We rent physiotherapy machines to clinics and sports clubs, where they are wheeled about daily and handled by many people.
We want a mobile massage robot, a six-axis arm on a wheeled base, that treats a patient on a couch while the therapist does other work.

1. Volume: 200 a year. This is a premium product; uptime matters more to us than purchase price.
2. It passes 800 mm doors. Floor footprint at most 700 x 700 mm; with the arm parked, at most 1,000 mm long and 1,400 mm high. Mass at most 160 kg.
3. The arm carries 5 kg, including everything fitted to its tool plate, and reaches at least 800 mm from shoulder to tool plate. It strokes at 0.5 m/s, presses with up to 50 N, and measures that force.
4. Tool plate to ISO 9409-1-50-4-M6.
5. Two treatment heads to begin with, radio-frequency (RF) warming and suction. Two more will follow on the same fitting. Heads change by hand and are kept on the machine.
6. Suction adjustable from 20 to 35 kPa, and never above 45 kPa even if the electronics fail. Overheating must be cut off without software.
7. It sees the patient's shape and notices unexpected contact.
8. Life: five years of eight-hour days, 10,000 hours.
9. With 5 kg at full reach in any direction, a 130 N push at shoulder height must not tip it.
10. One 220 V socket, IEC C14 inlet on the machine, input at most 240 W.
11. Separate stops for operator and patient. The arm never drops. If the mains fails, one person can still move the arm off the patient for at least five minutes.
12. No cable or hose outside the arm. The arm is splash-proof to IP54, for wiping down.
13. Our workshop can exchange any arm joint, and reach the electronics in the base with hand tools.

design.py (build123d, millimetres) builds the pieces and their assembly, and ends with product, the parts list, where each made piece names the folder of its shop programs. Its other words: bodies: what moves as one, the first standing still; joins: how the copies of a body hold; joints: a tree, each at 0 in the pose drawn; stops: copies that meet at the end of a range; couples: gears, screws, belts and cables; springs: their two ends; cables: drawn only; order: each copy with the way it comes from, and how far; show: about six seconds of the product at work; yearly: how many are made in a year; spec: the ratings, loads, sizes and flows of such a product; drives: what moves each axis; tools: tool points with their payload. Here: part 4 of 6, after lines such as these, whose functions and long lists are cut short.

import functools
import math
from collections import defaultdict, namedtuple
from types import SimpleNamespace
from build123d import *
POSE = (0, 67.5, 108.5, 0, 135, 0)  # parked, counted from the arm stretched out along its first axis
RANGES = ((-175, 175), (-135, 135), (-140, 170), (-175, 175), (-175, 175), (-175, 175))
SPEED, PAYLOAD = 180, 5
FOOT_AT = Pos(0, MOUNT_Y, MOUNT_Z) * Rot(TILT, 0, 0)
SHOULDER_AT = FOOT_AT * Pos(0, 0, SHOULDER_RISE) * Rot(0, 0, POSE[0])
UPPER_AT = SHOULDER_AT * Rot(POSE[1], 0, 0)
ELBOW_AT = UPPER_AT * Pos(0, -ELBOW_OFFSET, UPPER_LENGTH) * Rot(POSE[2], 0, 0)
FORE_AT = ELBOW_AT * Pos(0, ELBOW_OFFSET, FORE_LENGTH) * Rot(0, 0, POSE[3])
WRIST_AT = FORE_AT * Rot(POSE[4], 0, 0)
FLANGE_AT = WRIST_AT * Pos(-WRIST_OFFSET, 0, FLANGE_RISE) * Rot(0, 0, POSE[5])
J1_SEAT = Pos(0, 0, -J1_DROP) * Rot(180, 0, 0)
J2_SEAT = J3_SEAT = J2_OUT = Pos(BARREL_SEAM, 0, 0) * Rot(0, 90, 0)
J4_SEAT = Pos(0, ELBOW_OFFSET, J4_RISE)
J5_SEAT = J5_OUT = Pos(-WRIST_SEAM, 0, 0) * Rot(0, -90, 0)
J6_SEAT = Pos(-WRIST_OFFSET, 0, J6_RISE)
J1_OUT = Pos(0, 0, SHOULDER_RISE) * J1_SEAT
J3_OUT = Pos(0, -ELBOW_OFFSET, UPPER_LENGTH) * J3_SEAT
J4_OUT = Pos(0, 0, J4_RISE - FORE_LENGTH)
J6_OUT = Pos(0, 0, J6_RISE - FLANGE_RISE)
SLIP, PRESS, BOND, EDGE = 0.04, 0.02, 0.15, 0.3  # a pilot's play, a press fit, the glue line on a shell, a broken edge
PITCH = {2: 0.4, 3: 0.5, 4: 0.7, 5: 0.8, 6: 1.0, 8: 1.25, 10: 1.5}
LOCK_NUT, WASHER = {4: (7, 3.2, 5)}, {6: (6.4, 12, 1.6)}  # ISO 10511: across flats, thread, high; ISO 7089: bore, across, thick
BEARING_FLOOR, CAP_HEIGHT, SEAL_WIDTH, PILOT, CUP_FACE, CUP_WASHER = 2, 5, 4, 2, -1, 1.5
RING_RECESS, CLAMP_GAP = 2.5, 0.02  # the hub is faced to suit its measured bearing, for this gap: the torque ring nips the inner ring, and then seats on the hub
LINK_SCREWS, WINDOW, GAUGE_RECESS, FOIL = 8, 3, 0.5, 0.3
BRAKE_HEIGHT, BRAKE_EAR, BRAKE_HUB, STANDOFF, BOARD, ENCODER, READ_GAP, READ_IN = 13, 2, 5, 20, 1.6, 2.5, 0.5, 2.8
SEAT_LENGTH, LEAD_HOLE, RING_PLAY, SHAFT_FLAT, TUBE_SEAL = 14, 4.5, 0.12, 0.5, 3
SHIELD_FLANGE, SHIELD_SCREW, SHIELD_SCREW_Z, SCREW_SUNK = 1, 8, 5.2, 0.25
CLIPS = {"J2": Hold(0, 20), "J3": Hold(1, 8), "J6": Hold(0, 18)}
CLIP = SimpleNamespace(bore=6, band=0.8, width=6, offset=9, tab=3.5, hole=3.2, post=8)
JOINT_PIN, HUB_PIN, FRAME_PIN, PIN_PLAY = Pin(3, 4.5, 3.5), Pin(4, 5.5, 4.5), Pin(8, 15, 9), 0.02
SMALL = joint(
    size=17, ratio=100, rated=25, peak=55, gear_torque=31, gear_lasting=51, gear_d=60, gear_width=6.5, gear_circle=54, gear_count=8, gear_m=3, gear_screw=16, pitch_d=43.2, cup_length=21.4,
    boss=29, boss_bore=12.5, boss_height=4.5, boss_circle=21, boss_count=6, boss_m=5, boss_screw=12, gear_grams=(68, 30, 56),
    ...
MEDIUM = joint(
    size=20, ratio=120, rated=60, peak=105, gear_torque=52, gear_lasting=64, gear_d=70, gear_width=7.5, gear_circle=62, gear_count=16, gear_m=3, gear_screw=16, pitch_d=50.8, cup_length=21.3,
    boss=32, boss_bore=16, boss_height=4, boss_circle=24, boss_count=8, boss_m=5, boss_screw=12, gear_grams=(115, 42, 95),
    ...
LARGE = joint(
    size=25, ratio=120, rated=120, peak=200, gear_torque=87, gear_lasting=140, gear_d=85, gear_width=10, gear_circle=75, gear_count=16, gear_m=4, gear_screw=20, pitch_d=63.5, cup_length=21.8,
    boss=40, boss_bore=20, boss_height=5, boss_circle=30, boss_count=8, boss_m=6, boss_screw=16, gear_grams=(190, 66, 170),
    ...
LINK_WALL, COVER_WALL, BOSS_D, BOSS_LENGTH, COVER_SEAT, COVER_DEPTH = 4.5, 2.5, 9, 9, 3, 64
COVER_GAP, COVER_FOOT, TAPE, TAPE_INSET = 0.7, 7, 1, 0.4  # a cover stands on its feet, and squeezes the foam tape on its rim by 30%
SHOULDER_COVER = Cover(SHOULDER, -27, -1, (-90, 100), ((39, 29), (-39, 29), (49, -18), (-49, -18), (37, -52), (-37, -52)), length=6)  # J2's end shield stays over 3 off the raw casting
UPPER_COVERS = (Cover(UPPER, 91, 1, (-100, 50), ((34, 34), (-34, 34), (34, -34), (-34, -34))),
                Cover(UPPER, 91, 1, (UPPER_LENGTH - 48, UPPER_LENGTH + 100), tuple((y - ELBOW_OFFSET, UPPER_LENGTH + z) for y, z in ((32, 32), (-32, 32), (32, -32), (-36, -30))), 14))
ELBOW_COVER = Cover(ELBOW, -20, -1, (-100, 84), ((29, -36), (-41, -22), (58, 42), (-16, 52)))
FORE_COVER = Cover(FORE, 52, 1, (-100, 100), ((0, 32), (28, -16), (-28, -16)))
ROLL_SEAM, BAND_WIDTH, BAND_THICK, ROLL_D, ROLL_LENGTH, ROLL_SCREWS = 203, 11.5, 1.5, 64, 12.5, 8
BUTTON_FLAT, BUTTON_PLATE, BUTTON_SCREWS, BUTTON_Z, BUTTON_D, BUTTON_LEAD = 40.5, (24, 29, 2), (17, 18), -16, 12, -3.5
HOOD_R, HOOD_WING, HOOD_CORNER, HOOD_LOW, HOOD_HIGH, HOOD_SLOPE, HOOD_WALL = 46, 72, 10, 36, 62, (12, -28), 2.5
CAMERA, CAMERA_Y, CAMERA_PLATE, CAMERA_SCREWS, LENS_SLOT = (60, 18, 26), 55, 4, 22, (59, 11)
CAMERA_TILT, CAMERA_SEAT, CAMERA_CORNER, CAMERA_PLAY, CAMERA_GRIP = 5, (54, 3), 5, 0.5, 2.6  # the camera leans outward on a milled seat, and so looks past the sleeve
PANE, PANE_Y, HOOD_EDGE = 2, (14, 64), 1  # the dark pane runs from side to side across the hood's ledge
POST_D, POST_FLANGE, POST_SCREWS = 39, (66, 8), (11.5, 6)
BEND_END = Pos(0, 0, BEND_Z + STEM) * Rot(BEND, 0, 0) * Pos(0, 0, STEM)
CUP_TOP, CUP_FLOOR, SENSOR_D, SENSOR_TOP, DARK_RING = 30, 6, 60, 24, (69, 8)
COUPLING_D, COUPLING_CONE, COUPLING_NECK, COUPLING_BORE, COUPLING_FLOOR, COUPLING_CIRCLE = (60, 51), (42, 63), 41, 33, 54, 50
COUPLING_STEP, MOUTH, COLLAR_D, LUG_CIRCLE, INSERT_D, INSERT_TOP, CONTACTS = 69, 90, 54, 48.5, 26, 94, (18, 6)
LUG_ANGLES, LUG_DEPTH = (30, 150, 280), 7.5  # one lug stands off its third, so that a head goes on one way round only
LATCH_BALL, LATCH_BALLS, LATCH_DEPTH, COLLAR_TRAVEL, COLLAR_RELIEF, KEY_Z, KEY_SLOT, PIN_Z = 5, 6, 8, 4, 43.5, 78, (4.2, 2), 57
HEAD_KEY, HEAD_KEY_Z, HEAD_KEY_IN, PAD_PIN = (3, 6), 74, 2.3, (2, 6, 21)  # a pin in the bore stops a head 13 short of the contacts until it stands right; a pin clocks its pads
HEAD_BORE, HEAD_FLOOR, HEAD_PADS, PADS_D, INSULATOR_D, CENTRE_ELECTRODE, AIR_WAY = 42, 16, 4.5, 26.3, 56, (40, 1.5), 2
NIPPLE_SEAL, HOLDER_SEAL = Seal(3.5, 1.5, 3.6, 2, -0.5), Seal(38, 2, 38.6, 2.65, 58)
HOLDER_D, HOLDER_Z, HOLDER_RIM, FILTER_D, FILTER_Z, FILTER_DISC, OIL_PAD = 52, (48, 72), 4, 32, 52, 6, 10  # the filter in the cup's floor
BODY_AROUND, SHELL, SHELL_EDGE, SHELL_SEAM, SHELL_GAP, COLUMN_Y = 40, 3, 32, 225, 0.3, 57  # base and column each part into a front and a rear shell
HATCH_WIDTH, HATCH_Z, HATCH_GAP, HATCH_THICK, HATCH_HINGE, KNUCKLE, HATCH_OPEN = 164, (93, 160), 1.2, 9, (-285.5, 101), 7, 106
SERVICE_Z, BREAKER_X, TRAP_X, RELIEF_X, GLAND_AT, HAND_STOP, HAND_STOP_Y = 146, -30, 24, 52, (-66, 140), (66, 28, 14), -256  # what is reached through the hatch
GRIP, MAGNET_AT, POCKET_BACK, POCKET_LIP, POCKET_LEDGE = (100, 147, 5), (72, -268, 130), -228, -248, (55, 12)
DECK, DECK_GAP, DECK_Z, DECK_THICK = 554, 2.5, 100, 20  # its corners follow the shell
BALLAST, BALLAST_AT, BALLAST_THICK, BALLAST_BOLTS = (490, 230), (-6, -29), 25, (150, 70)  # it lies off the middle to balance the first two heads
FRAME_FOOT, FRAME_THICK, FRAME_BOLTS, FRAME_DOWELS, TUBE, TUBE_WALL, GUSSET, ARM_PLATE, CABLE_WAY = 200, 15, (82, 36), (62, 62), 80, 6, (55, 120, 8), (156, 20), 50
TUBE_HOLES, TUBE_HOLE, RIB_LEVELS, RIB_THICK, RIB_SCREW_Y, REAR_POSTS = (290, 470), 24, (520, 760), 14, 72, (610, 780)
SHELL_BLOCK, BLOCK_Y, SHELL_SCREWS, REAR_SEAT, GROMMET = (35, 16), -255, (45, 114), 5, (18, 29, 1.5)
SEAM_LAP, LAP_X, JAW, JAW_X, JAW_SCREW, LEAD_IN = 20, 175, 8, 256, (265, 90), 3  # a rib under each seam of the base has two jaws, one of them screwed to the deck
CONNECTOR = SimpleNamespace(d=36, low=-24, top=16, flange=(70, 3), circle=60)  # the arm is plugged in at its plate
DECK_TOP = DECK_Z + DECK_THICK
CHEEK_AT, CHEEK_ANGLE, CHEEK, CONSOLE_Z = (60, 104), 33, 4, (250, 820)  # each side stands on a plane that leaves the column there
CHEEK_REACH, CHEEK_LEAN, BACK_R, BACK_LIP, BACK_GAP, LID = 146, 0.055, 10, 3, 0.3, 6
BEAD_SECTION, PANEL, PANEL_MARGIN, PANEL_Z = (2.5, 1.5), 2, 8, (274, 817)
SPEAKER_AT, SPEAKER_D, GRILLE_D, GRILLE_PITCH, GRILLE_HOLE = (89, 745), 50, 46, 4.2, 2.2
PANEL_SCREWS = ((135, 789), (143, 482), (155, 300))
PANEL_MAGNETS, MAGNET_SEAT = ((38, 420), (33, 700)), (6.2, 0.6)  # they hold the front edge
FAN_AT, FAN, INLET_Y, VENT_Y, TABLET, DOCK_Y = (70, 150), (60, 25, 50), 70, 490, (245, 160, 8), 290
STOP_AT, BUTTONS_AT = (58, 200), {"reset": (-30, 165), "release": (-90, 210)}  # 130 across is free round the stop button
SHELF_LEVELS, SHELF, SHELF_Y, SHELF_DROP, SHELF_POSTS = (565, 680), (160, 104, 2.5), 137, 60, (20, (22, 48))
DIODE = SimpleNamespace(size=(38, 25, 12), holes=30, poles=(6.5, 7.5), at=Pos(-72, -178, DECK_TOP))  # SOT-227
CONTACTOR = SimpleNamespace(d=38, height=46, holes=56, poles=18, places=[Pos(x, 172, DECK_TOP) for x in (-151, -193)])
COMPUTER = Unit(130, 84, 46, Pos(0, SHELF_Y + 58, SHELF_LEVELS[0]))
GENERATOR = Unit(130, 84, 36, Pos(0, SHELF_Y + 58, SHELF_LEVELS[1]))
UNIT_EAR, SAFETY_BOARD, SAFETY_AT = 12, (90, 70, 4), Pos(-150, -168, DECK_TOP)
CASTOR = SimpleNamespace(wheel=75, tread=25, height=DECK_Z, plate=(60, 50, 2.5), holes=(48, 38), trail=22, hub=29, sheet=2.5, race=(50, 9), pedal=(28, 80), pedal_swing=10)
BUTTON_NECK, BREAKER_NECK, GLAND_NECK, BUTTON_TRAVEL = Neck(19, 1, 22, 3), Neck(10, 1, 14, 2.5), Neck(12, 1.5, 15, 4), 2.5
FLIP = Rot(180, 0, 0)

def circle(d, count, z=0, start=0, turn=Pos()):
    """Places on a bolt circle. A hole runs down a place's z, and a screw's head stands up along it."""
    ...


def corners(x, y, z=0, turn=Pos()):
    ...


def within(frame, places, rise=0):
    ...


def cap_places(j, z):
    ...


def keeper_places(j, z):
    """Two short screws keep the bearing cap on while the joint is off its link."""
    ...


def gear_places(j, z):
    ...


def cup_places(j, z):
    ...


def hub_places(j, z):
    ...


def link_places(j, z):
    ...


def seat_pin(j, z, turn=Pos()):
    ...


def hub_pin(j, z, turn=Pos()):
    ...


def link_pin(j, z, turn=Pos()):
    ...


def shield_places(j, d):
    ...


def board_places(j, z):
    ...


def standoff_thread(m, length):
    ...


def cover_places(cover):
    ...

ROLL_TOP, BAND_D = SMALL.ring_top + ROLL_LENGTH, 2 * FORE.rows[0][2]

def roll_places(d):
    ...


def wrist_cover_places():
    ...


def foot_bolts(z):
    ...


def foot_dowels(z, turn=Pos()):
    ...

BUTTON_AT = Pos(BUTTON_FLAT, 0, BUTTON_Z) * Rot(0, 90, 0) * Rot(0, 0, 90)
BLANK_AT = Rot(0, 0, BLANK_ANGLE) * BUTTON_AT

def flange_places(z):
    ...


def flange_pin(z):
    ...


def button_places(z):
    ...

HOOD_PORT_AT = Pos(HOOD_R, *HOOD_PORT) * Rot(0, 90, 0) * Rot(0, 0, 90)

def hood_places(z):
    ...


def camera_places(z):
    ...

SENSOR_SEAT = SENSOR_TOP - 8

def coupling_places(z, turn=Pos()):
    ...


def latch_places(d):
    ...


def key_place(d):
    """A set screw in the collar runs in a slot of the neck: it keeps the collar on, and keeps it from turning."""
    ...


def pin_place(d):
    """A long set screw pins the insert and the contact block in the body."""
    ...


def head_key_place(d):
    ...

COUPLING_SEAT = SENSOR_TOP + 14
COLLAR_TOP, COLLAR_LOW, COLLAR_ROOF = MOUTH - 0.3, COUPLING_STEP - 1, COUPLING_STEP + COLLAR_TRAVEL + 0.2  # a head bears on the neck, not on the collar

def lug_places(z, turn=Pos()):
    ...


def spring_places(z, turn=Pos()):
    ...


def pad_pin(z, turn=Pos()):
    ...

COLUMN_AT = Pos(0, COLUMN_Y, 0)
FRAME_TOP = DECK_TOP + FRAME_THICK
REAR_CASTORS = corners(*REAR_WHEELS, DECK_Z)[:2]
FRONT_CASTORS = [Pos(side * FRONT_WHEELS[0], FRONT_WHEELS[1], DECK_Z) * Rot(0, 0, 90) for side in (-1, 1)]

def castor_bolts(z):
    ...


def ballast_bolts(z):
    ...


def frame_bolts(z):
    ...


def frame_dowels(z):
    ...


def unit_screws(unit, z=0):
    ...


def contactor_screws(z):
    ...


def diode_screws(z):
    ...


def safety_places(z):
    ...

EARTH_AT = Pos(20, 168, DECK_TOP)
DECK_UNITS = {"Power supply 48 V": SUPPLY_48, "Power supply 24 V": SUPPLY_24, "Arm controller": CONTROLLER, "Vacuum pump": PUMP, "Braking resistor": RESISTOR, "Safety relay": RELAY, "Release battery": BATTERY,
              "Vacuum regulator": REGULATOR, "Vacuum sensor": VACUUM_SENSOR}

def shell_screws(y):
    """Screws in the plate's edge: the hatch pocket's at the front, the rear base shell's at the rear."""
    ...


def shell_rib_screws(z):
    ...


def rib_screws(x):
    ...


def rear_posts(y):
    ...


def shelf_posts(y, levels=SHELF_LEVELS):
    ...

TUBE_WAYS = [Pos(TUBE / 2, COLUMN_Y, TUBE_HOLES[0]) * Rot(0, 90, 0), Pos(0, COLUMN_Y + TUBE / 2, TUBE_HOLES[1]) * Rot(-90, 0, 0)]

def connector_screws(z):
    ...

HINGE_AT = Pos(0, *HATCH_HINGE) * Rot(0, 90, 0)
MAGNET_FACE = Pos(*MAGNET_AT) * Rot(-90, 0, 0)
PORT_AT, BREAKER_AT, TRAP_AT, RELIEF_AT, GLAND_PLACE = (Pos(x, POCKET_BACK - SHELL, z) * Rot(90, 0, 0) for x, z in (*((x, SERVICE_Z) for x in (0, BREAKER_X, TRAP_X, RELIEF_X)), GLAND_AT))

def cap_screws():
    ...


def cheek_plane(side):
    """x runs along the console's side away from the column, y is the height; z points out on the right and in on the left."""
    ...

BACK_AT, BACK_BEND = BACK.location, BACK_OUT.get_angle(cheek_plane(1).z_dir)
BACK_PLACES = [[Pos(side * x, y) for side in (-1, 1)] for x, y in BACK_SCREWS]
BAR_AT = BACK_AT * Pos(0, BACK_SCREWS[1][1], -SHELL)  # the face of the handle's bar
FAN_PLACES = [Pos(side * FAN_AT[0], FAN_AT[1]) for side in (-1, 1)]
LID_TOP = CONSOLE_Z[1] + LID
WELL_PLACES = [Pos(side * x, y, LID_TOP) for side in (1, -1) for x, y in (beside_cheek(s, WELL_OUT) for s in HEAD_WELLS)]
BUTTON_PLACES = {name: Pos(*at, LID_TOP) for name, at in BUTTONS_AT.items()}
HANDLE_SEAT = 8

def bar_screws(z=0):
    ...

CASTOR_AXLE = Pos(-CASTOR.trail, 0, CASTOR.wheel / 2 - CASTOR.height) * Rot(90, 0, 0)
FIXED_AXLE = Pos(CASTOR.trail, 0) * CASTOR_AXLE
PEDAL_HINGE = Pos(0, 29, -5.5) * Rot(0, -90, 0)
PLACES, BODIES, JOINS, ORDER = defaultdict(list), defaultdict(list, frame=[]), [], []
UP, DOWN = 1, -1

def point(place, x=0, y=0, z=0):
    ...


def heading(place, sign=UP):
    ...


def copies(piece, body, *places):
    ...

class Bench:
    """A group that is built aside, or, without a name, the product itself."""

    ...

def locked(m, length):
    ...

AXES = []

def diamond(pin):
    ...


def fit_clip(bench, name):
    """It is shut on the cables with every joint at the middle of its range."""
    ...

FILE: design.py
def fit_joint(bench, name, j, at, held, out, driven, clip_first=False):
    """Builds a joint aside and screws it into its link. at, held: the housing's place and body; out, driven: the output's."""
    unit, output, sensor, rotor, cap, encoder, board = (Bench(f"{name} {part}") for part in ("joint", "output", "torque sensor", "rotor", "cap", "encoder", "board"))
    spin, n, steady = f"{name} rotor", j.size, j.tube_ball
    housing = unit.put(f"Joint housing {n}", held, at)
    unit.drive(diamond(JOINT_PIN), held, within(at, seat_pin(j, 0, FLIP)), 12, press=housing)
    hub = output.put(f"Output hub {n}", driven, out)
    output.step(copies(f"Crossed roller inner ring {n}", driven, out) + copies(f"Crossed roller outer ring {n}", held, at), heading(at), 25)
    flexspline = output.put(f"Flexspline {n}", driven, out, DOWN, 20)
    output.put(f"Cup washer {n}", driven, out * Pos(0, 0, CUP_FACE - j.boss_height - CUP_WASHER), DOWN, 40)
    output.drive(locked(j.boss_m, j.boss_screw), driven, within(out, cup_places(j, CUP_FACE - j.boss_height - CUP_WASHER)), 50)
    tube = output.put(f"Cable tube {n}", driven, out, DOWN, 60, glue=hub)
    unit.take(output, at, UP, 130)
    unit.put(f"Cap shim {n}", held, at * Pos(0, 0, j.housing_top), UP, 15)
    cap.put(f"Output seal {n}", held, at * Pos(0, 0, j.bearing_top + 0.2), DOWN, 12, press=cap.put(f"Bearing cap {n}", held, at))
    unit.take(cap, at, UP, 15)
    unit.drive(locked(3, 12), held, within(at, keeper_places(j, j.bearing_top + CAP_HEIGHT)), 15)
    unit.put(f"Cable bush {n}", driven, out, UP, 20)
    ring = sensor.put(f"Torque sensor ring {n}", driven, out)
    sensor.drive(diamond(j.hub_pin), driven, within(out, hub_pin(j, j.hub_top + CLAMP_GAP, FLIP)), 12, press=ring)
    sensor.drive(diamond(JOINT_PIN), driven, within(out, link_pin(j, j.ring_top)), 12, press=ring)
    sensor.put(f"Strain gauge ring {n}", driven, out, UP, 10, glue=ring)
    fillers = sensor.step(copies(f"Spoke filler {n}", driven, *within(out, circle(0, LINK_SCREWS))), heading(at, DOWN), 10)
    JOINS.extend([filler, ring, "glue"] for filler in fillers)
    unit.take(sensor, at, UP, 20)
    unit.drive(locked(j.hub_m, 12), driven, within(out, hub_places(j, j.gauge_face - j.hub_m)), 25)
    unit.put(f"Circular spline {n}", held, at, DOWN, 100)

    shaft = rotor.put(f"Rotor shaft {n}", spin, at)
    magnets = rotor.put(f"Motor rotor {n}", spin, at, UP, 50, glue=shaft)
    for z, sign in ((j.ball_top - j.ball_width, UP), (j.rear + 2, DOWN)):  # sealed bearings: with the tube's seal they keep the grease in the reducer
        inner, outer = rotor.step(copies(f"Rotor bearing {j.ball} inner ring", spin, at * Pos(0, 0, z)) + copies(f"Rotor bearing {j.ball} outer ring", held, at * Pos(0, 0, z)), heading(at, sign), 35)
        JOINS.append([inner, shaft, "press"])
    rotor.put(f"Wave spring {n}", held, at, UP, 25)
    rotor.put(f"Motor plate {n}", held, at, UP, 35)
    generator = rotor.put(f"Wave generator {n}", spin, at, UP, 20, glue=shaft)  # on its flat, with retaining compound
    rotor.put(f"Tube seal {j.tube_d}", spin, at * Pos(0, 0, j.generator_top) * FLIP, DOWN, 10, press=generator)
    unit.take(rotor, at, DOWN, 100)
    unit.drive(locked(j.gear_m, j.gear_screw), held, within(at, gear_places(j, j.plate_top - j.plate)), 90)
    stator, _ = unit.step(copies(f"Motor stator {n}", held, at) + copies(f"Motor windings {n}", held, at), heading(at, DOWN), 80)
    JOINS.append([stator, housing, "glue"])
    shield = unit.put(f"End shield {n}", held, at, DOWN, 60, glue=outer)  # retaining compound: this bearing locates the rotor
    unit.put("Lead sleeve", held, at * Pos(-j.lead_circle / 2, 0, j.shield_top), DOWN, 20, glue=shield)
    unit.drive(f"Countersunk screw M3x{SHIELD_SCREW}, thread lock", held, within(at, shield_places(j, j.housing_d - 2 * SCREW_SUNK)), 20)
    _, disc = unit.step(copies(f"Brake body {n}", held, at) + copies(f"Brake disc {n}", spin, at), heading(at, DOWN), 30)
    JOINS.append([disc, shaft, "glue"])
    unit.drive("Standoff M3x20", held, within(at, board_places(j, j.rear - BRAKE_EAR)), 30)
    carrier = encoder.put(f"Encoder hub {n}", spin, at)
    inner, outer = encoder.step(copies(f"Tube bearing {steady.ball} inner ring", driven, out * Pos(0, 0, j.ring_face)) + copies(f"Tube bearing {steady.ball} outer ring", spin, at * Pos(0, 0, j.ring_face)), heading(at, DOWN), 10)
    encoder.put(f"Motor encoder ring {n}", spin, at, DOWN, 10, glue=carrier)
    unit.take(encoder, at, DOWN, 25)
    JOINS.extend(([outer, carrier, "press"], [carrier, shaft, "glue"], [inner, tube, "glue"]))
    unit.put(f"Output encoder ring {n}", driven, out, DOWN, 12, glue=tube)
    pcb = board.put(f"Drive board {n}", held, at * Pos(0, 0, j.board) * FLIP)
    for which, d in zip(("Motor", "Output"), j.encoder_d):
        board.put(f"{which} encoder read head", held, at * Rot(0, 0, 60 if which == "Motor" else -60) * Pos(d / 2 - READ_IN, 0, j.board), UP, 10, solder=pcb)
    board.put(f"Board bush {j.board_hole}", held, at * Pos(0, 0, j.board), UP, 10)
    unit.take(board, at, DOWN, 20)
    screws = within(at, board_places(j, j.board - BOARD))
    if name in CLIPS:
        unit.drive(f"Standoff M3x{CLIP.post}", held, [screws.pop(CLIPS[name].screw)], 12)
    unit.drive("Button screw M3x6, thread lock", held, screws, 12)
    AXES.append(SimpleNamespace(name=name, j=j, at=at, out=out, held=held, driven=driven, stator=stator, magnets=magnets, generator=generator, flexspline=flexspline))
    if clip_first:
        fit_clip(unit, name)
    bench.take(unit, at, UP, 125)
    bench.drive(locked(3, j.cap_screw), held, within(at, cap_places(j, j.bearing_top + CAP_HEIGHT)), 35)


def screw_output(bench, j, out, body, travel=25):
    bench.drive(locked(j.ring_m, j.ring_screw), body, within(out, link_places(j, j.ring_top + j.ring_flange)), travel)


def fit_cover(bench, piece, body, at, places, travel=45, along=None):
    cover, way = Bench(piece.lower()), along or at * places[0]
    cover.put(f"{piece} tape", body, at, DOWN, travel, along=way, glue=cover.put(piece, body, at))
    bench.take(cover, way, UP, travel)
    bench.drive("Cover screw M3x10, nylon patch", body, within(at, places, COVER_SEAT), 25 if along else 50)


# ---------------------------------------------------------------- forearm, wrist and tool
hand, coupling = Bench("forearm and wrist"), Bench("coupling")
hand.put("Forearm", "forearm", FORE_AT)
fit_joint(hand, "J5", SMALL, FORE_AT * J5_SEAT, "forearm", WRIST_AT * J5_OUT, "wrist")
hand.put("Wrist", "wrist", WRIST_AT, UP, 40, along=WRIST_AT * J5_OUT)
screw_output(hand, SMALL, WRIST_AT * J5_OUT, "wrist", 120)
fit_joint(hand, "J6", SMALL, WRIST_AT * J6_SEAT, "wrist", FLANGE_AT * J6_OUT, "flange", clip_first=True)
flange = hand.put("Tool flange", "flange", FLANGE_AT, UP, 35)
screw_output(hand, SMALL, FLANGE_AT * J6_OUT, "flange")
button_plate = hand.put("Button plate", "flange", FLANGE_AT * BUTTON_AT, UP, 8)
hand.put("Blank plate", "flange", FLANGE_AT * BLANK_AT, UP, 8)

for flat in (BUTTON_AT, BLANK_AT):
    hand.drive("Cap screw M2x6, thread lock", "flange", within(FLANGE_AT * flat, button_places(BUTTON_PLATE[2])), 10)
hand.put("Guide button", "flange", FLANGE_AT * BUTTON_AT * Pos(0, 0, BUTTON_PLATE[2]), UP, 6, glue=button_plate)
hand.drive("Dowel pin 6x16", "flange", within(FLANGE_AT, flange_pin(-6)), 12, press=flange)
hand.put("Camera plate", "flange", FLANGE_AT, UP, 20)
hand.put("Depth camera", "flange", FLANGE_AT, UP, 15)
hand.drive("Button screw M3x8, nylon patch", "flange", within(FLANGE_AT, camera_places(-CAMERA_GRIP)), 12)
hand.put("Angled adapter", "flange", FLANGE_AT, UP, 40)
hand.drive("Cap screw M6x20, nylon patch", "flange", within(FLANGE_AT, flange_places(CAMERA_PLATE + POST_FLANGE[1])), 120)
hood = Bench("camera hood")
hood_shell = hood.put("Camera hood", "flange", FLANGE_AT)
hood.drive("Insert M3x5", "flange", within(FLANGE_AT, hood_places(CAMERA_PLATE)), 12, press=hood_shell)
hood.put("Camera window", "flange", FLANGE_AT * Pos(0, 0, HOOD_LOW - PANE), UP, 40, glue=hood_shell)
hood.put("Port plug", "flange", FLANGE_AT * HOOD_PORT_AT, UP, 10, press=hood_shell)
hand.take(hood, FLANGE_AT, UP, 115)
hand.drive("Button screw M3x8, nylon patch", "flange", within(FLANGE_AT, hood_places(0)), 12)
hand.put("Elbow sleeve", "flange", FLANGE_AT, UP, 90, glue=hood_shell)
TOOL_AT = FLANGE_AT * BEND_END
hand.put("Sensor cup", "flange", TOOL_AT, UP, 35)
hand.put("Force sensor", "flange", TOOL_AT, UP, 35)
hand.drive("Cap screw M4x45, thread lock", "flange", within(TOOL_AT, corners(*POST_SCREWS, SENSOR_SEAT)), 70)
coupling_body = coupling.put("Coupling body", "flange", TOOL_AT)
coupling.put("Coupling seal ring", "flange", TOOL_AT * Pos(0, 0, CUP_TOP + 0.3), DOWN, 25, glue=coupling_body)
coupling.put("Coupling insert", "flange", TOOL_AT, UP, 50)
coupling.put("Contact block", "flange", TOOL_AT, UP, 50)
coupling.drive("Dowel pin 3x6", "flange", within(TOOL_AT, head_key_place(COUPLING_BORE - 2 * HEAD_KEY_IN)), 15, press=coupling_body)
coupling.drive("Set screw M3x16, thread lock", "flange", within(TOOL_AT, pin_place(CONTACTS[0] - 3), 16), 25)
hand.take(coupling, TOOL_AT, UP, 20)
hand.drive("Cap screw M4x20, thread lock", "flange", within(TOOL_AT, coupling_places(COUPLING_SEAT)), 80)
hand.drive("Latch ball", "flange", within(TOOL_AT, latch_places(COUPLING_NECK - LATCH_BALL - SLIP)), 15)
SPRING_SEATS = within(TOOL_AT, spring_places(COUPLING_STEP))
collar_springs = hand.drive("Collar spring", "flange", SPRING_SEATS, 30)
collar = hand.put("Coupling collar", "coupling collar", TOOL_AT, UP, 35)
collar_key, = hand.drive("Set screw M4x8, thread lock", "coupling collar", within(TOOL_AT, key_place(COLLAR_D - 0.6)), 15)
hand.drive("Dowel pin 3x12", "coupling collar", within(TOOL_AT, lug_places(COLLAR_TOP - LUG_DEPTH)), 15, press=collar)
fit_cover(hand, "Wrist cover", "wrist", WRIST_AT, wrist_cover_places(), 75, WRIST_AT * J5_OUT)
fit_cover(hand, "Forearm cover", "forearm", FORE_AT, cover_places(FORE_COVER))

# ---------------------------------------------------------------- elbow
lower = Bench("elbow and forearm")
ROLL_AT = FORE_AT * J4_OUT
lower.put("Elbow", "elbow", ELBOW_AT)
fit_joint(lower, "J3", MEDIUM, ELBOW_AT * J3_SEAT, "elbow", UPPER_AT * J3_OUT, "upper arm")
fit_joint(lower, "J4", SMALL, ELBOW_AT * J4_SEAT, "elbow", ROLL_AT, "forearm")
lower.put("Roll adapter", "forearm", ROLL_AT, UP, 20)
screw_output(lower, SMALL, ROLL_AT, "forearm")
lower.take(hand, ROLL_AT, UP, 30)
lower.drive("Countersunk screw M4x12, thread lock", "forearm", within(ROLL_AT, roll_places(BAND_D - 2 * BAND_THICK - 0.6)), 20)
lower.step(copies("Seam band", "forearm", ROLL_AT * Pos(0, 0, SMALL.ring_top)), in_place="opened")  # it is a closed band, rolled over the screws from the forearm's end
fit_clip(lower, "J3")
fit_cover(lower, "Elbow cover", "elbow", ELBOW_AT, cover_places(ELBOW_COVER))

# ---------------------------------------------------------------- shoulder, and the whole arm on its foot
shoulder, arm = Bench("shoulder"), Bench("arm")
shoulder.put("Shoulder", "shoulder", SHOULDER_AT)
fit_joint(shoulder, "J1", LARGE, SHOULDER_AT * J1_SEAT, "shoulder", FOOT_AT * J1_OUT, "frame")
fit_joint(shoulder, "J2", LARGE, SHOULDER_AT * J2_SEAT, "shoulder", UPPER_AT * J2_OUT, "upper arm")
arm.put("Arm foot", "frame", FOOT_AT)
column_cap = arm.put("Column cap", "frame", FOOT_AT, UP, 120)
arm.drive("Button screw M3x8, nylon patch", "frame", within(FOOT_AT, cap_screws()), 40)
arm.put("Trim ring", "frame", FOOT_AT, UP, 15, glue=column_cap)
arm.take(shoulder, FOOT_AT, UP, 70)
screw_output(arm, LARGE, FOOT_AT * J1_OUT, "frame", 60)
arm.put("Upper arm", "upper arm", UPPER_AT, UP, 40, along=UPPER_AT * J2_OUT)
screw_output(arm, LARGE, UPPER_AT * J2_OUT, "upper arm", 60)
arm.take(lower, UPPER_AT * J3_OUT, DOWN, 40)
screw_output(arm, MEDIUM, UPPER_AT * J3_OUT, "upper arm", 60)
fit_clip(arm, "J2")
fit_cover(arm, "Shoulder cover", "shoulder", SHOULDER_AT, cover_places(SHOULDER_COVER))
for piece, cover in zip(("Upper arm shoulder cap", "Upper arm elbow cap"), UPPER_COVERS):
    fit_cover(arm, piece, "upper arm", UPPER_AT, cover_places(cover), 55)

# ---------------------------------------------------------------- frame and base
HERE = Pos()
FORWARD, SIDEWAYS = Rot(90, 0, 0), Rot(0, 90, 0)
cart, frame = Bench(), Bench("welded frame")
frame_foot = frame.put("Frame foot", "frame", HERE)
frame_tube = frame.put("Frame tube", "frame", HERE, UP, 30, weld=frame_foot)  # MIG fillets
for k in range(4):
    frame.put("Gusset", "frame", COLUMN_AT * Rot(0, 0, 90 * k) * Pos(TUBE / 2, GUSSET[2] / 2, FRAME_TOP) * FORWARD, UP, 80, along=Rot(0, 0, 90 * k) * SIDEWAYS, weld=(frame_foot, frame_tube))
arm_plate = frame.put("Arm plate", "frame", FOOT_AT, UP, 30, weld=frame_tube)
frame.put("Handle post", "frame", HERE, DOWN, 30, along=FORWARD, weld=frame_tube)
frame.drive("Dowel pin 8x24", "frame", within(FOOT_AT, foot_dowels(-FRAME_PIN.shank)[:1]), 25, press=arm_plate)
frame.drive(diamond(FRAME_PIN), "frame", within(FOOT_AT, foot_dowels(0)[1:]), 25, press=arm_plate)

base_plate = cart.put("Base plate", "frame", HERE)
CASTOR_TURNS = [at * Rot(0, 0, -90) for at in REAR_CASTORS]  # the wheels trail toward the rear
for k, (at, turned) in enumerate(zip(REAR_CASTORS, CASTOR_TURNS), 1):
    cart.step(copies("Castor plate", "frame", at) + copies("Castor fork", f"castor {k}", turned) + copies("Castor wheel", f"wheel {k}", turned) + copies("Castor pedal", f"pedal {k}", at), heading(HERE, DOWN), 20)
for k, at in enumerate(FRONT_CASTORS, 1):
    cart.step(copies("Fixed castor bracket", "frame", at) + copies("Fixed castor wheel", f"front wheel {k}", at), heading(HERE, DOWN), 20)
cart.drive("Cap screw M6x12, thread lock", "frame", castor_bolts(DECK_Z - CASTOR.plate[2]), 20)
for k in (1, 2):
    cart.put("Ballast plate", "frame", Pos(*BALLAST_AT, DECK_Z - k * BALLAST_THICK), DOWN, 110)
cart.drive("Cap screw M10x65, thread lock", "frame", ballast_bolts(DECK_Z - 2 * BALLAST_THICK), 120)
cart.drive("Dowel pin 8x24", "frame", frame_dowels(DECK_TOP - FRAME_PIN.shank)[:1], 20, press=base_plate)
cart.drive(diamond(FRAME_PIN), "frame", [frame_dowels(DECK_TOP)[1] * Rot(0, 0, 45)], 20, press=base_plate)
cart.take(frame, HERE, UP, 30)
cart.drive("Cap screw M10x30, thread lock", "frame", frame_bolts(FRAME_TOP), 160)
for piece, unit in DECK_UNITS.items():
    cart.put(piece, "frame", unit.at, UP, 160)
    cart.drive("Cap screw M4x10", "frame", unit_screws(unit, 2), 60)
for at in CONTACTOR.places:
    cart.put("Contactor", "frame", at, UP, 60)
    cart.drive("Cap screw M4x10", "frame", within(at, contactor_screws(2)), 60)
cart.put("Diode module", "frame", DIODE.at, UP, 40)
cart.drive("Cap screw M4x10", "frame", within(DIODE.at, diode_screws(2)), 40)
cart.put("Arm connector", "frame", FOOT_AT, UP, 40)
cart.drive("Cap screw M3x10, thread lock", "frame", within(FOOT_AT, connector_screws(CONNECTOR.flange[1])))
cart.drive("Standoff M3x20", "frame", within(SAFETY_AT, safety_places(0)), 40)
cart.put("Safety board", "frame", SAFETY_AT * Pos(0, 0, STANDOFF), UP, 40)
cart.drive("Button screw M3x6, thread lock", "frame", within(SAFETY_AT, safety_places(STANDOFF + BOARD)))
cart.put("Earth tag", "frame", EARTH_AT, UP, 20)
cart.drive("Button screw M4x8", "frame", [EARTH_AT * Pos(0, 0, 0.8)])
cart.drive("Grommet", "frame", TUBE_WAYS, 20)
cart.drive("Standoff M4x35", "frame", rear_posts(COLUMN_Y + TUBE / 2), 20)

hatch = Bench("hatch")
pocket = hatch.put("Hatch pocket", "frame", HERE)
hatch.put("USB-C socket", "frame", PORT_AT, UP, 90, glue=pocket)
hatch.put("Circuit breaker", "frame", BREAKER_AT, DOWN, 25)
hatch.put("Circuit breaker nut", "frame", BREAKER_AT, UP, 70)
for piece, at in (("Suction trap", TRAP_AT), ("Vacuum relief valve", RELIEF_AT), ("Cord gland", GLAND_PLACE)):
    hatch.put(piece, "frame", at, UP, 80)
    hatch.put("Gland nut", "frame", at * Pos(0, 0, -SHELL) * FLIP, UP, 20)
hatch.put("Magnet", "frame", MAGNET_FACE, DOWN, 40, glue=pocket)
leaf = Bench("hatch leaf")
leaf.put("Magnet", "hatch", MAGNET_FACE * FLIP, DOWN, 30, glue=leaf.put("Hatch", "hatch", HERE))
hatch.take(leaf, FORWARD, UP, 70)
hatch.drive("Dowel pin 3x20", "frame", [HINGE_AT * turn * Pos(0, 0, HATCH_WIDTH / 2 - 14) for turn in (HERE, FLIP)], 30, glue=pocket)
cart.take(hatch, FORWARD, UP, 90)
OPENED = {name: [0, -60, 40] for name in BODIES["hatch"]}  # for these two screws and the hand stop the hatch swings open on its pins
cart.step(copies("Button screw M4x10", "frame", *shell_screws(POCKET_BACK - SHELL)), heading(FORWARD), 130, aside=OPENED)

# ---------------------------------------------------------------- column, arm and console
front = Bench("column front")
column_front = front.put("Column front", "frame", HERE)
for piece in ("Lower column rib", "Upper column rib"):
    front.put(piece, "frame", HERE, DOWN, 140, along=FORWARD, glue=column_front)
cart.take(front, FORWARD, UP, 150)
cart.drive("Button screw M4x10", "frame", rib_screws(TUBE / 2 + 5), 60)
cart.take(arm, FOOT_AT, UP, 100)
cart.drive("Cap screw M8x35, thread lock", "frame", within(FOOT_AT, foot_bolts(-ARM_PLATE[1])), 50)

console, back = Bench("console"), Bench("console back")
column_rear = console.put("Column rear", "frame", HERE)
floor = console.put("Console floor", "frame", HERE, DOWN, 120, along=FORWARD, glue=column_rear)
console.drive("Insert M4x8", "frame", within(BACK_AT, BACK_PLACES[0], -SHELL), 20, press=floor)
SIDES = {side: cheek_plane(side).location for side in (-1, 1)}
OUTWARD = {side: at * (HERE if side > 0 else FLIP) for side, at in SIDES.items()}
PANEL_PLACES = {side: [at * Pos(s, z) * (HERE if side > 0 else FLIP) for s, z in PANEL_SCREWS] for side, at in SIDES.items()}
MAGNET_PLACES = {side: [at * Pos(s, z, side * MAGNET_SEAT[1]) * (HERE if side > 0 else FLIP) for s, z in PANEL_MAGNETS] for side, at in SIDES.items()}
cheeks, cheek_magnets = [], {}
for side, at in SIDES.items():
    cheeks.append(console.put("Console cheek", "frame", at * Pos(0, 0, -CHEEK * (side > 0)), UP, 200, along=at * SIDEWAYS, glue=(floor, column_rear)))
    console.drive("Insert M3x4", "frame", PANEL_PLACES[side], 15, press=cheeks[-1])
    cheek_magnets[side] = console.drive("Panel magnet", "frame", within(HERE, MAGNET_PLACES[side], -CHEEK), 15, glue=cheeks[-1])
    console.put("Seam bead", "frame", at * Pos(0, 0, -BEAD_SECTION[1] * (side < 0)), UP, 200, along=at * SIDEWAYS, glue=cheeks[-1])
top = Bench("console lid")
lid = top.put("Console lid", "frame", HERE)
STOP_PLACE = Pos(*STOP_AT, LID_TOP)
top.step(copies("Emergency stop body", "frame", STOP_PLACE) + copies("Emergency stop head", "stop button", STOP_PLACE), heading(HERE), 30)
top.put("Emergency stop nut", "frame", STOP_PLACE, DOWN, 30)
top.put("Emergency stop contacts", "frame", STOP_PLACE, DOWN, 30)
for (name, at), piece in zip(BUTTON_PLACES.items(), ("Push button", "Release button")):
    top.step(copies(f"{piece} body", "frame", at) + copies(piece, f"{name} button", at), heading(HERE), 40)
    top.put(f"{piece} nut", "frame", at * Pos(0, 0, -LID) * FLIP, UP, 30)
console.take(top, Rot(-20, 0, 0), UP, 70)
JOINS.extend([lid, other, "glue"] for other in (*cheeks, column_rear))
cart.take(console, FORWARD, DOWN, 260)
cart.drive("Button screw M4x10", "frame", rear_posts(COLUMN_Y + TUBE / 2 + 35 + SHELL), 170)
cart.put("Handle bar", "frame", BAR_AT, UP, 40)
cart.drive("Countersunk screw M6x16, nylon patch", "frame", within(BAR_AT, bar_screws(-0.3)), 30)
cart.drive("Standoff M4x40", "frame", shelf_posts(COLUMN_Y + TUBE / 2), 190)
for piece, unit, z in zip(("Computer", "Therapy generator"), (COMPUTER, GENERATOR), SHELF_LEVELS):
    tray = Bench(piece.lower() + " shelf")
    tray.put("Shelf", "frame", Pos(0, SHELF_Y, z))
    tray.put(piece, "frame", unit.at, UP, 20)
    tray.drive("Button screw M4x12", "frame", unit_screws(unit, 2), 60)
    tray.drive("Lock nut M4", "frame", [place * FLIP for place in unit_screws(unit, -SHELF[2])], 15)
    cart.take(tray, FORWARD, DOWN, 160)
    cart.drive("Button screw M4x8", "frame", shelf_posts(SHELF_Y + SHELF[2], [z]), 160)
console_back = back.put("Console back", "frame", BACK_AT)
for place in FAN_PLACES:
    back.put("Fan", "frame", BACK_AT * place * Pos(0, 0, -SHELL), DOWN, 40)
    back.drive("Button screw M4x35", "frame", within(BACK_AT * place, corners(FAN[2] / 2, FAN[2] / 2)), 45)
    back.drive("Lock nut M4", "frame", within(BACK_AT * place, corners(FAN[2] / 2, FAN[2] / 2, -SHELL - FAN[1], FLIP)), 15)
INLET_AT = BACK_AT * Pos(0, INLET_Y)
back.drive("Insert M3x3", "frame", within(INLET_AT, circle(40, 2)), 15, press=console_back)
back.step(copies("Mains inlet", "frame", INLET_AT) + copies("Mains switch rocker", "frame", INLET_AT), heading(BACK_AT), 40)
back.drive("Countersunk screw M3x8", "frame", within(INLET_AT, circle(40, 2, 3)), 20)
dock = back.put("Tablet dock", "frame", BACK_AT * Pos(0, DOCK_Y), UP, 20, glue=console_back)
cart.take(back, FORWARD, DOWN, 70)
cart.drive("Button screw M4x10", "frame", within(BACK_AT, BACK_PLACES[0]), 20)
cart.put("Handle", "frame", BACK_AT, UP, 20)
cart.drive("Washer M6", "frame", within(BACK_AT, BACK_PLACES[1], HANDLE_SEAT), 70)
cart.drive("Cap screw M6x20, nylon patch", "frame", within(BACK_AT, BACK_PLACES[1], HANDLE_SEAT + WASHER[6][2]), 70)
for side, piece in ((-1, "Left side panel"), (1, "Right side panel")):
    panel = Bench(piece.lower())
    shell = panel.put(piece, "frame", SIDES[side])
    panel.put("Speaker", "frame", SIDES[side] * Pos(*SPEAKER_AT) * (HERE if side > 0 else FLIP), DOWN, 20, glue=shell)
    magnets = panel.drive("Panel magnet", "frame", [place * FLIP for place in MAGNET_PLACES[side]], 15, glue=shell)
    JOINS.extend([*pair, "magnet"] for pair in zip(magnets, cheek_magnets[side]))
    cart.take(panel, path=[heading(OUTWARD[side], 20), heading(SIDES[side] * SIDEWAYS, 220)])  # from the rear, past the heads' wells
    cart.drive("Button screw M3x6", "frame", within(HERE, PANEL_PLACES[side], PANEL), 15)
cart.put("Tablet", "frame", BACK_AT * Pos(0, DOCK_Y + TABLET[1] / 2, 2.5), UP, 85, along=BACK_AT * Rot(-90, 0, 0), rests=dock)


def start_head(name, at, piece, pads):
    """A head's body with its pads."""
    head = Bench(name)
    body = head.put(piece, "frame", at)
    head.drive("Dowel pin 2x6", "frame", within(at, pad_pin(HEAD_PADS + PAD_PIN[1] + 0.1, FLIP)), 45, press=body)
    head.put(pads, "frame", at, DOWN, 45, glue=body)
    JOINS.append([body, lid, "rests"])
    return head, body


def o_ring(seal):
    return f"O-ring {seal.bore}x{seal.cord}, NBR"


def start_plug(piece, at, seal):
    """A plug with its O-ring, which is stretched over its end."""
    plug = Bench(piece.lower())
    body = plug.put(piece, "frame", at)
    ring, = plug.step(copies(o_ring(seal), "frame", at * Pos(0, 0, seal.z)), in_place="opened")
    return plug, body, ring


HEAD_AT, SUCTION_AT = WELL_PLACES[:2]
head, head_body = start_head("RF head", HEAD_AT, "Head body", "Head contact pads")
for piece in ("Head lamp ring", "Head light ring", "Head upper trim", "Head waist", "Head lower trim"):
    head.put(piece, "frame", HEAD_AT, UP, 60, glue=head_body)
insulator = head.put("Head insulator", "frame", HEAD_AT, UP, 30, glue=head_body)
head.put("Head electrode", "frame", HEAD_AT, UP, 30, glue=insulator)
centre = Bench("centre electrode")
electrode = centre.put("Head centre electrode", "frame", HEAD_AT)
for piece in ("Thermal cut-out", "Skin temperature probe"):
    centre.put(piece, "frame", HEAD_AT, DOWN, 15, glue=electrode)
head.take(centre, HEAD_AT, UP, 40)
JOINS.append([electrode, insulator, "glue"])
cart.take(head, HERE, UP, 40)
head, head_body = start_head("suction head", SUCTION_AT, "Suction head body", "Suction head pads")
plug, nipple, _ = start_plug("Air nipple", SUCTION_AT, NIPPLE_SEAL)
head.take(plug, SUCTION_AT, UP, 80)
head.put("Suction cup", "frame", SUCTION_AT, UP, 60, glue=head_body)
plug, holder, holder_ring = start_plug("Filter holder", SUCTION_AT, HOLDER_SEAL)
plug.put("Cup filter", "frame", SUCTION_AT * Pos(0, 0, FILTER_Z), UP, 25, press=holder)
plug.put("Oil pad", "frame", SUCTION_AT * Pos(0, 0, FILTER_Z + FILTER_DISC), UP, 20, press=holder)
head.take(plug, SUCTION_AT, UP, 65)
JOINS.extend(([nipple, head_body, "glue"], [holder_ring, head_body, "press"]))
cart.take(head, HERE, UP, 40)
HAND_STOP_AT = Pos(0, HAND_STOP_Y, HATCH_Z[0])
hand_stop, = cart.step(copies("Patient's hand stop", "frame", HAND_STOP_AT), heading(FORWARD), 70, aside=OPENED)
JOINS.append([hand_stop, pocket, "rests"])

# ---------------------------------------------------------------- the base's two shells
# They go on last and carry no lead. For service the rear one slides off after two screws, and the front one after two more: the whole deck then lies open.
apron, tail = Bench("base shell"), Bench("rear base shell")
base_shell, rear_shell = apron.put("Base shell", "frame", HERE), tail.put("Rear base shell", "frame", HERE)
skirt = apron.put("Skirt", "frame", HERE, DOWN, 80, glue=base_shell)
tail.put("Rear skirt", "frame", HERE, DOWN, 80, glue=rear_shell)
tail.put("Rear shell block", "frame", HERE, UP, 40, along=FORWARD, glue=rear_shell)
for side, which in ((-1, "Left"), (1, "Right")):
    apron.put(f"{which} shell block", "frame", HERE, DOWN, 40, along=FORWARD, glue=base_shell)
    apron.put(f"{which} shell rib", "frame", HERE, -side, 60, along=SIDEWAYS, glue=(base_shell, skirt))
    tail.put(f"{which} toe well", "frame", HERE, UP, 60, along=FORWARD, glue=rear_shell)
cart.take(apron, FORWARD, UP, 420)
cart.drive("Cap screw M4x16", "frame", shell_rib_screws(DECK_TOP + JAW), 40)
cart.take(tail, FORWARD, DOWN, 260)
cart.drive("Button screw M4x12", "frame", shell_screws(DECK / 2 + REAR_SEAT), 40)


# ================================================================ PIECES
ALUMINIUM, HARD_ALUMINIUM, CASTING, STEEL, ALLOY = "aluminium 6061-T6", "aluminium 7075-T6", "aluminium A356", "mild steel S235", "alloy steel 42CrMo4"  # the last as sold, about 30 HRC
WHITE, SILVER, DARK = "white paint", "#b4b6b9 paint", "dark grey paint"
PIECES = {}


def made(material, finish, *names, **words):
    PIECES.update({name: {"folder": name.lower().replace(" ", "_"), "material": material, "finish": finish, **words} for name in names})


def bought(name, sold_as, material=None, finish=None, grams=None, **words):
    PIECES[name] = {"bought": sold_as, **({"material": material, "finish": finish, "grams": grams} if material else {}), **words}


def threads(places, m, length, male=False):
    return [{"male": male, "d": m, "pitch": PITCH[m], "from": point(place), "to": point(place, z=-length)} for place in places]

for j in (SMALL, MEDIUM, LARGE):
    n, steady = j.size, j.tube_ball
    made(ALUMINIUM, "aluminium", f"Joint housing {n}", f"Bearing cap {n}", f"Motor plate {n}", f"End shield {n}", f"Encoder hub {n}")
    made(HARD_ALUMINIUM, "aluminium", f"Output hub {n}")
    made(ALLOY, "bright steel", f"Rotor shaft {n}", f"Torque sensor ring {n}")
    made("stainless steel 304", "stainless steel", f"Cup washer {n}", f"Cap shim {n}", f"Cable tube {n}")
    made("acetal (POM)", "white plastic", f"Cable bush {n}", f"Board bush {j.board_hole}")
    made("silicone", "white plastic", f"Spoke filler {n}")
    made("FR4", "green", f"Drive board {n}")
    for part, grams in zip(("Circular spline", "Flexspline", "Wave generator"), j.gear_grams):
        bought(f"{part} {n}", f"strain wave reducer, high-torque cup component set {n}, {j.ratio} to 1, {j.gear_torque} N m at 2000 rpm, permitted average load {j.gear_lasting} N m", "alloy steel", "bright steel", grams)
    for part, material, finish, grams in zip(("stator", "windings", "rotor"), ("laminated silicon steel", "copper, potted", "steel ring with neodymium magnets"), ("steel", "copper", "nickel"), j.motor_grams):
        bought(f"Motor {part} {n}", f"frameless torque motor {j.gear_d} x {j.stack}, bore {j.rotor_bore}, {j.motor_torque} N m, 48 V, wound for {SPEED * j.ratio // 6} rpm", material, finish, grams)
    for part, grams in zip(("outer", "inner"), j.bearing_grams):
        bought(f"Crossed roller {part} ring {n}", f"crossed roller bearing {j.bearing_bore} x {j.bearing_d} x {j.bearing_width}, preloaded, {j.bearing_load} kN", "bearing steel", "ground steel", grams)
        bought(f"Rotor bearing {j.ball} {part} ring", f"BEARING {j.ball}")
        bought(f"Tube bearing {steady.ball} {part} ring", f"sealed ball bearing {steady.ball}-2RS, {steady.journal} x {steady.ball_d} x {steady.ball_width}", "bearing steel", "ground steel", round(steady.ball_d / 11, 1))
    for part, grams in zip(("body", "disc"), j.brake_grams):
        bought(f"Brake {part} {n}", f"spring-applied brake {j.brake_torque} N m, 24 V, bore {j.journal - 1}, {j.brake_d} x {BRAKE_HEIGHT}", "steel", "blackened steel", grams)
    bought(f"Output seal {n}", f"shaft seal {j.neck} x {j.seal_d} x {SEAL_WIDTH}, NBR", "rubber NBR", "black rubber", round(j.neck / 14))
    bought(f"Tube seal {j.tube_d}", f"shaft seal {j.tube_d} x {steady.ball_d} x {TUBE_SEAL}, NBR", "rubber NBR", "black rubber", 1)
    bought(f"Wave spring {n}", f"wave spring washer for bearing {j.ball}, {round(1.6 * j.ball_d)} N", "spring steel", "blackened steel", 0.5)
    bought(f"Strain gauge ring {n}", f"strain gauge bridge on a foil ring, {j.neck - 6} x {j.neck + 2 * WINDOW + 1}, 0.1 N m", "polyimide", "#b8702a plastic", 1)
    for part, d in zip(("Motor", "Output"), j.encoder_d):
        bought(f"{part} encoder ring {n}", f"magnetic encoder ring {d}, absolute 19 bit", "stainless steel 430", "blackened steel", round(d * d / 100))
for pin in (JOINT_PIN, HUB_PIN, FRAME_PIN):
    bought(diamond(pin), f"diamond locating pin {pin.d} x {pin.shank + pin.head:g}, hardened, press-fit shank {pin.d + PRESS:g}", "tool steel", "ground steel", round(pin.d ** 2 * (pin.shank + pin.head) / 180, 1))
for part in ("Motor", "Output"):
    bought(f"{part} encoder read head", f"magnetic encoder read head, {part.lower()} side, 3.3 V, board mounted", "epoxy", "black plastic", 0.5)

made(CASTING, WHITE, "Shoulder", "Upper arm", "Elbow", "Forearm", "Wrist")
for name in ("Shoulder cover", "Upper arm shoulder cap", "Upper arm elbow cap", "Elbow cover", "Forearm cover", "Wrist cover"):
    made("ABS", WHITE, name)
    bought(f"{name} tape", f"closed-cell silicone foam sealing tape {TAPE} x 2, self-adhesive, off the roll", "silicone foam", "white plastic", 0.4)
made("ABS", WHITE, "Camera hood", "Base shell", "Rear base shell", "Column front", "Column rear", "Column cap", "Console cheek", "Console back", "Console floor", "Console lid", "Tablet dock", "Handle")
made("resin", WHITE, "Elbow sleeve", "Hatch")
made("ABS", "white plastic", "Hatch pocket", "Rear shell block", "Lower column rib", "Upper column rib")
made("ABS", "white plastic", "Left shell block", "Right shell block", "Left shell rib", "Right shell rib", "Left toe well", "Right toe well")
made("ABS", "#3a3836 plastic", "Skirt", "Rear skirt")
made("ABS", SILVER, "Left side panel", "Right side panel")
made(ALUMINIUM, "aluminium", "Arm foot", "Camera plate", "Angled adapter", "Sensor cup", "Head body", "Suction head body", "Head waist", "Button plate", "Blank plate")
made(ALUMINIUM, "polished aluminium", "Trim ring", "Tool flange", "Coupling body", "Coupling collar")
made(HARD_ALUMINIUM, "aluminium", "Roll adapter")
made("silicone", "white plastic", "Seam band")
made("rubber EPDM", "black rubber", "Coupling seal ring", "Seam bead")
made("acetal (POM)", "black plastic", "Coupling insert")
made("acetal (POM)", "white plastic", "Filter holder")
made("spring steel", "bright steel", "Collar spring")
made("ABS", "#d4d5d7 plastic", "Head insulator", "Suction cup")
made("stainless steel 304", "stainless steel", "Head electrode", "Head centre electrode", "Air nipple")
made("acrylic", "#15161a plastic", "Camera window")
made("acrylic", "#8fe6f2 plastic", "Head light ring")
made("brass C360", "brass", "Head upper trim", "Head lower trim")
made(STEEL, DARK, "Base plate", "Ballast plate", "Frame foot", "Frame tube", "Gusset", "Arm plate", "Handle post", "Handle bar", "Shelf")
made("FR4", "green", "Safety board")

STANDARDS = {"Joint screw": "ISO4762", "Cover screw": "ISO4762", "Cap screw": "ISO4762", "Button screw": "ISO7380", "Countersunk screw": "ISO10642", "Set screw": "ISO4026", "Dowel pin": "ISO2338", "Insert": "INSERT",
             "Lock nut": "ISO10511", "Washer": "ISO7089", "O-ring": "ORING"}
for name in PLACES:
    kind, _, size = name.split(",")[0].rpartition(" ")
    if kind in STANDARDS:
        bought(name, f"{STANDARDS[kind]} {size}")
for m, length in ((3, CLIP.post), (3, STANDOFF), (4, 35), (4, 40)):
    bought(f"Standoff M{m}x{length}", f"male-female hexagon standoff M{m} x {length} + {2 * m}, brass", "brass", "brass", round(m * m * length / 40, 1),
           threads=threads([HERE], m, 2 * m, True) + threads([Pos(0, 0, length)], m, standoff_thread(m, length)))
for part, grams in (("plate", 113), ("fork", 210), ("wheel", 87), ("pedal", 37)):
    bought(f"Castor {part}", "total-lock swivel castor with fixed brake pedal, wheel 75 x 25 PU, offset 22, plate 60 x 50, 75 kg", *(("polyurethane", "grey plastic") if part == "wheel" else ("steel", "zinc steel")), grams)
for part, *look in (("bracket", "steel", "zinc steel", 150), ("wheel", "polyurethane", "grey plastic", 87)):
    bought(f"Fixed castor {part}", "fixed castor, wheel 75 x 25 PU, plate 60 x 50, 75 kg", *look)


def neck_thread(neck, start, end, male=True):
    return [{"male": male, "d": neck.d, "pitch": neck.pitch, "from": [0, 0, start], "to": [0, 0, end]}]


PUSH, BREAKER = "stainless push button for a 19 mm hole, flat face, momentary, 1 NO 5 A", "thermal circuit breaker 10 A, 50 V DC, push to reset, threaded neck"
RELEASE = "stainless push button for a 19 mm hole, blue face in a guard collar, momentary, 2 NO 5 A"
for piece, sold_as, face, grams in (("Push button", PUSH, "stainless steel", 16), ("Release button", RELEASE, "#1f5fb4 plastic", 36)):
    bought(f"{piece} body", sold_as, "stainless steel", "stainless steel", grams, threads=neck_thread(BUTTON_NECK, 0, -16))
    bought(piece, sold_as, "stainless steel", face, 3)
    bought(f"{piece} nut", sold_as, "brass", "nickel", 3, threads=neck_thread(BUTTON_NECK, 0, BUTTON_NECK.nut, False))
bought("Circuit breaker", BREAKER, "PBT", "black plastic", 14, threads=neck_thread(BREAKER_NECK, 7, -SHELL))
bought("Circuit breaker nut", BREAKER, "brass", "nickel", 2, threads=neck_thread(BREAKER_NECK, 0, BREAKER_NECK.nut, False))
bought("Suction trap", "vacuum filter with 6 ml bowl, bulkhead M12 x 1.5, two push-in ports 3 mm", "PC", "clear", 16, threads=neck_thread(GLAND_NECK, 0, -9))
bought("Vacuum relief valve", "spring-loaded vacuum relief valve 20 to 80 kPa, lockable, set to 40 kPa, bulkhead M12 x 1.5, two push-in ports 3 mm", "brass", "nickel", 24, threads=neck_thread(GLAND_NECK, 0, -9))
bought("Cord gland", "cable gland M12 x 1.5 for 3 to 6.5 mm", "PA6", "grey plastic", 3, threads=neck_thread(GLAND_NECK, 0, -9))
bought("Gland nut", "lock nut M12 x 1.5 for cable glands", "PA6", "grey plastic", 0.5, threads=neck_thread(GLAND_NECK, 0, GLAND_NECK.nut, False))
bought("Patient's hand stop", "hand-held stop switch, 2 NC, with 3 m coiled cord", "ABS", "#c0281e plastic", 28)
bought("Safety relay", "two-channel safety relay 24 V 4 W, monitored reset and feedback, two instant and two delayed contacts 8 A, with mounting flange", "PA6", "yellow plastic", 230)
bought("Contactor", "sealed DC contactor 50 A, 72 V DC, coil 24 V 4 W, with mirror contact", "PA6", "black plastic", 120)
bought("Release battery", "NiMH back-up unit 24 V 1.5 Ah, 10 A without a break, with charger, fuse and mains-fail contact, with mounting flange", "ABS", "black plastic", 600)
bought("Diode module", "dual Schottky diode module 100 V, 2 x 60 A, SOT-227, insulated base", "epoxy", "black plastic", 30)
bought("Arm connector", "keyed hybrid connector 36 mm, flange socket and plug, 4 x 13 A, 14 x 2 A, one coaxial and one air contact", "aluminium", "nickel", 110)
bought("Port plug", "rubber blanking plug 9 x 8", "rubber", "black rubber", 0.4)
STOP = "emergency stop button 22 mm, 40 mm head, twist release, 2 NC"
bought("Emergency stop body", STOP, "PA6", "yellow plastic", 14, threads=[{"male": True, "d": 22, "pitch": 1.5, "from": [0, 0, -0.5], "to": [0, 0, -13]}])
bought("Emergency stop head", STOP, "PA6", "#c0281e plastic", 14)
bought("Emergency stop nut", STOP, "PA6", "black plastic", 4, threads=[{"male": False, "d": 22, "pitch": 1.5, "from": [0, 0, -2], "to": [0, 0, -8]}])
bought("Emergency stop contacts", STOP, "PA6", "black plastic", 28)
for name, grams in (("Mains inlet", 28), ("Mains switch rocker", 1.5)):
    bought(name, "IEC C14 appliance inlet 10 A with two-pole switch, two fuses T 6.3 A and filter, screwed", "PA6", "black plastic", grams)
bought("Power supply 48 V", "enclosed power supply 100-240 V to 48 V, 21 A, 1000 W, with mounting flange", "steel", "zinc steel", 1500)
bought("Power supply 24 V", "enclosed power supply 100-240 V to 24 V, 10 A, 240 W, with mounting flange", "steel", "zinc steel", 560)
bought("Arm controller", "motion controller 24 V 20 W, EtherCAT and CAN FD, fanless", "aluminium", "dark grey paint", 1200)
bought("Vacuum pump", "diaphragm vacuum pump 24 V 12 W, 80 kPa, with normally open vent valve and push-in port 3 mm", "PA6", "black plastic", 420)
bought("Vacuum regulator", "electronic vacuum regulator 0 to 80 kPa, 24 V 3 W, 0-10 V set point, vents without power, two push-in ports 3 mm, with mounting flange", "PBT", "grey plastic", 110)
bought("Vacuum sensor", "in-line pressure sensor 0 to -100 kPa, 24 V, 4-20 mA, two push-in ports 3 mm, with mounting flange", "PBT", "grey plastic", 30)
bought("Braking resistor", "aluminium-cased braking resistor 4.7 ohm 100 W", "aluminium", "aluminium", 180)
bought("Computer", "fanless x86 computer 24 V 45 W, 32 GB, Wi-Fi, with mounting flange", "aluminium", "dark grey paint", 950)
bought("Therapy generator", "RF and microcurrent generator module 24 V, 80 W, RS485", "aluminium", "aluminium", 650)
bought("Fan", "fan 60 x 25, 24 V 2 W", "PBT", "black plastic", 64)
bought("Speaker", "speaker 50 mm, 8 ohm 1 W", "steel", "black plastic", 22)
bought("Tablet", "tablet computer 10 inch, Wi-Fi", "glass", "black plastic", 480)
bought("USB-C socket", "USB-C panel socket, round 16, bonded in", "PA6", "black plastic", 6)
bought("Magnet", "MAGNET 6x3")
bought("Panel magnet", "MAGNET 6x2")
bought("Grommet", f"rubber grommet for a {TUBE_HOLE} mm hole, {TUBE_HOLE} x {GROMMET[0]}, {TUBE_WALL} mm panel", "rubber", "black rubber", 3)
bought("Lead sleeve", "silicone insulating sleeving 3.7 x 4.5, 10 long", "silicone", "white plastic", 0.1)
bought("Cable clip", f"cable loop clip for a {CLIP.bore} mm bundle, {CLIP.width} wide, hole {CLIP.hole}, vinyl-dipped eye", "aluminium", "aluminium", 0.6)
bought("Earth tag", "ring terminal M4, insulated, 1.5 mm2", "copper", "tin", 1)
bought("Depth camera", "depth camera 640 x 400, 70 x 48 degrees, USB 5 V 2 W", "aluminium", "black plastic", 45, threads=threads(camera_places(0), 3, 6))
bought("Force sensor", "single-axis force sensor 200 N, hollow, 60 x 18, RS485", "aluminium", "aluminium", 120, threads=threads(coupling_places(SENSOR_TOP), 4, 10))
bought("Contact block", "spring contact block 18 x 40, 6 poles, 2 A, with a plain 6 mm air socket and a port for 3 mm hose", "PEEK", "black plastic", 14)
bought("Head contact pads", "gilded pad disc 26 x 1.6 for a spring contact block, 6 poles, 2 A", "FR4", "black plastic", 3)
bought("Suction head pads", "gilded pad disc 26 x 1.6 for a spring contact block, 6 poles, 2 A, with a 6 mm hole", "FR4", "black plastic", 3)
bought("Cup filter", f"sintered polyethylene filter disc {FILTER_D} x {FILTER_DISC}, bacterial grade, shuts when wetted, single use", "HDPE", "white plastic", 2.5)
bought("Oil pad", f"felt filter pad {FILTER_D} x {OIL_PAD}, takes up oil and gel, single use", "felt", "white plastic", 1.5)
bought("Thermal cut-out", "bimetal thermal cut-out 16 mm, opens at 45 C, 5 A", "phenolic", "black plastic", 4)
bought("Skin temperature probe", "temperature probe 7 x 25, 24 V, RS485, 0.2 K", "stainless steel", "stainless steel", 3)
bought("Head lamp ring", "LED ring 42 x 5, 24 V 1 W, blue, shining outward", "polyimide", "white plastic", 2)
bought("Latch ball", f"BALL {LATCH_BALL}")
bought("Guide button", "membrane push button 12 mm, self-adhesive", "PET", "grey plastic", 0.3)

# ================================================================ MOTION
AXES.sort(key=lambda a: a.name)
LINKS = ("frame", "shoulder", "upper arm", "elbow", "forearm", "wrist", "flange")
TURNS = (FOOT_AT, UPPER_AT * SIDEWAYS, ELBOW_AT * SIDEWAYS, FORE_AT, WRIST_AT * SIDEWAYS, FLANGE_AT)
# A drive is rated under what its motor gives through the gearing without a rest, and under the average load that its reducer permits.
# The payload takes in the camera, the coupling and the head.
JOINTS, COUPLES, DRIVES = [], [], []
for k, (a, turn) in enumerate(zip(AXES, TURNS)):
    JOINTS.append({"name": a.name, "type": "hinge", "on": LINKS[k], "moves": LINKS[k + 1], "at": point(a.at), "axis": heading(turn), "range": [end - POSE[k] for end in RANGES[k]]})
    JOINTS.append({"name": f"{a.name} rotor", "type": "hinge", "on": a.held, "moves": f"{a.name} rotor", "at": point(a.at), "axis": heading(turn, UP if a.held == LINKS[k] else DOWN)})
    COUPLES.append({"follows": f"{a.name} rotor", "drive": a.name, "ratio": -a.j.ratio, "between": [a.generator, a.flexspline], "unit": True})
    DRIVES.append({"joint": a.name, "by": [a.stator, a.magnets], "rated": a.j.rated, "peak": a.j.peak, "speed": SPEED, "brake": True})
for k, at in enumerate(CASTOR_TURNS, 1):
    JOINTS.append({"name": f"castor {k}", "type": "hinge", "on": "frame", "moves": f"castor {k}", "at": point(at), "axis": heading(at)})
    JOINTS.append({"name": f"wheel {k}", "type": "hinge", "on": f"castor {k}", "moves": f"wheel {k}", "at": point(at * CASTOR_AXLE), "axis": heading(at * CASTOR_AXLE)})
    JOINTS.append({"name": f"pedal {k}", "type": "hinge", "on": "frame", "moves": f"pedal {k}", "at": point(REAR_CASTORS[k - 1] * PEDAL_HINGE), "axis": heading(PEDAL_HINGE),
                   "range": [0, CASTOR.pedal_swing], "holds_by": [f"Castor plate-{k}", f"Castor pedal-{k}"]})
for k, at in enumerate(FRONT_CASTORS, 1):
    JOINTS.append({"name": f"front wheel {k}", "type": "hinge", "on": "frame", "moves": f"front wheel {k}", "at": point(at * FIXED_AXLE), "axis": heading(at * FIXED_AXLE)})
for name, at in BUTTON_PLACES.items():
    JOINTS.append({"name": f"{name} button", "type": "slide", "on": "frame", "moves": f"{name} button", "at": point(at), "axis": heading(HERE, DOWN), "range": [0, BUTTON_TRAVEL]})
JOINTS.append({"name": "hatch", "type": "hinge", "on": "frame", "moves": "hatch", "at": point(HINGE_AT), "axis": heading(HINGE_AT), "range": [0, HATCH_OPEN], "holds_by": "hand"})  # it falls open past level, and two magnets keep it shut
JOINTS.append({"name": "coupling collar", "type": "slide", "on": "flange", "moves": "coupling collar", "at": point(TOOL_AT, z=KEY_Z), "axis": heading(TOOL_AT, DOWN), "range": [0, COLLAR_TRAVEL]})
JOINTS.append({"name": "stop button", "type": "slide", "on": "frame", "moves": "stop button", "at": point(STOP_PLACE), "axis": heading(HERE, DOWN), "range": [0, 5]})
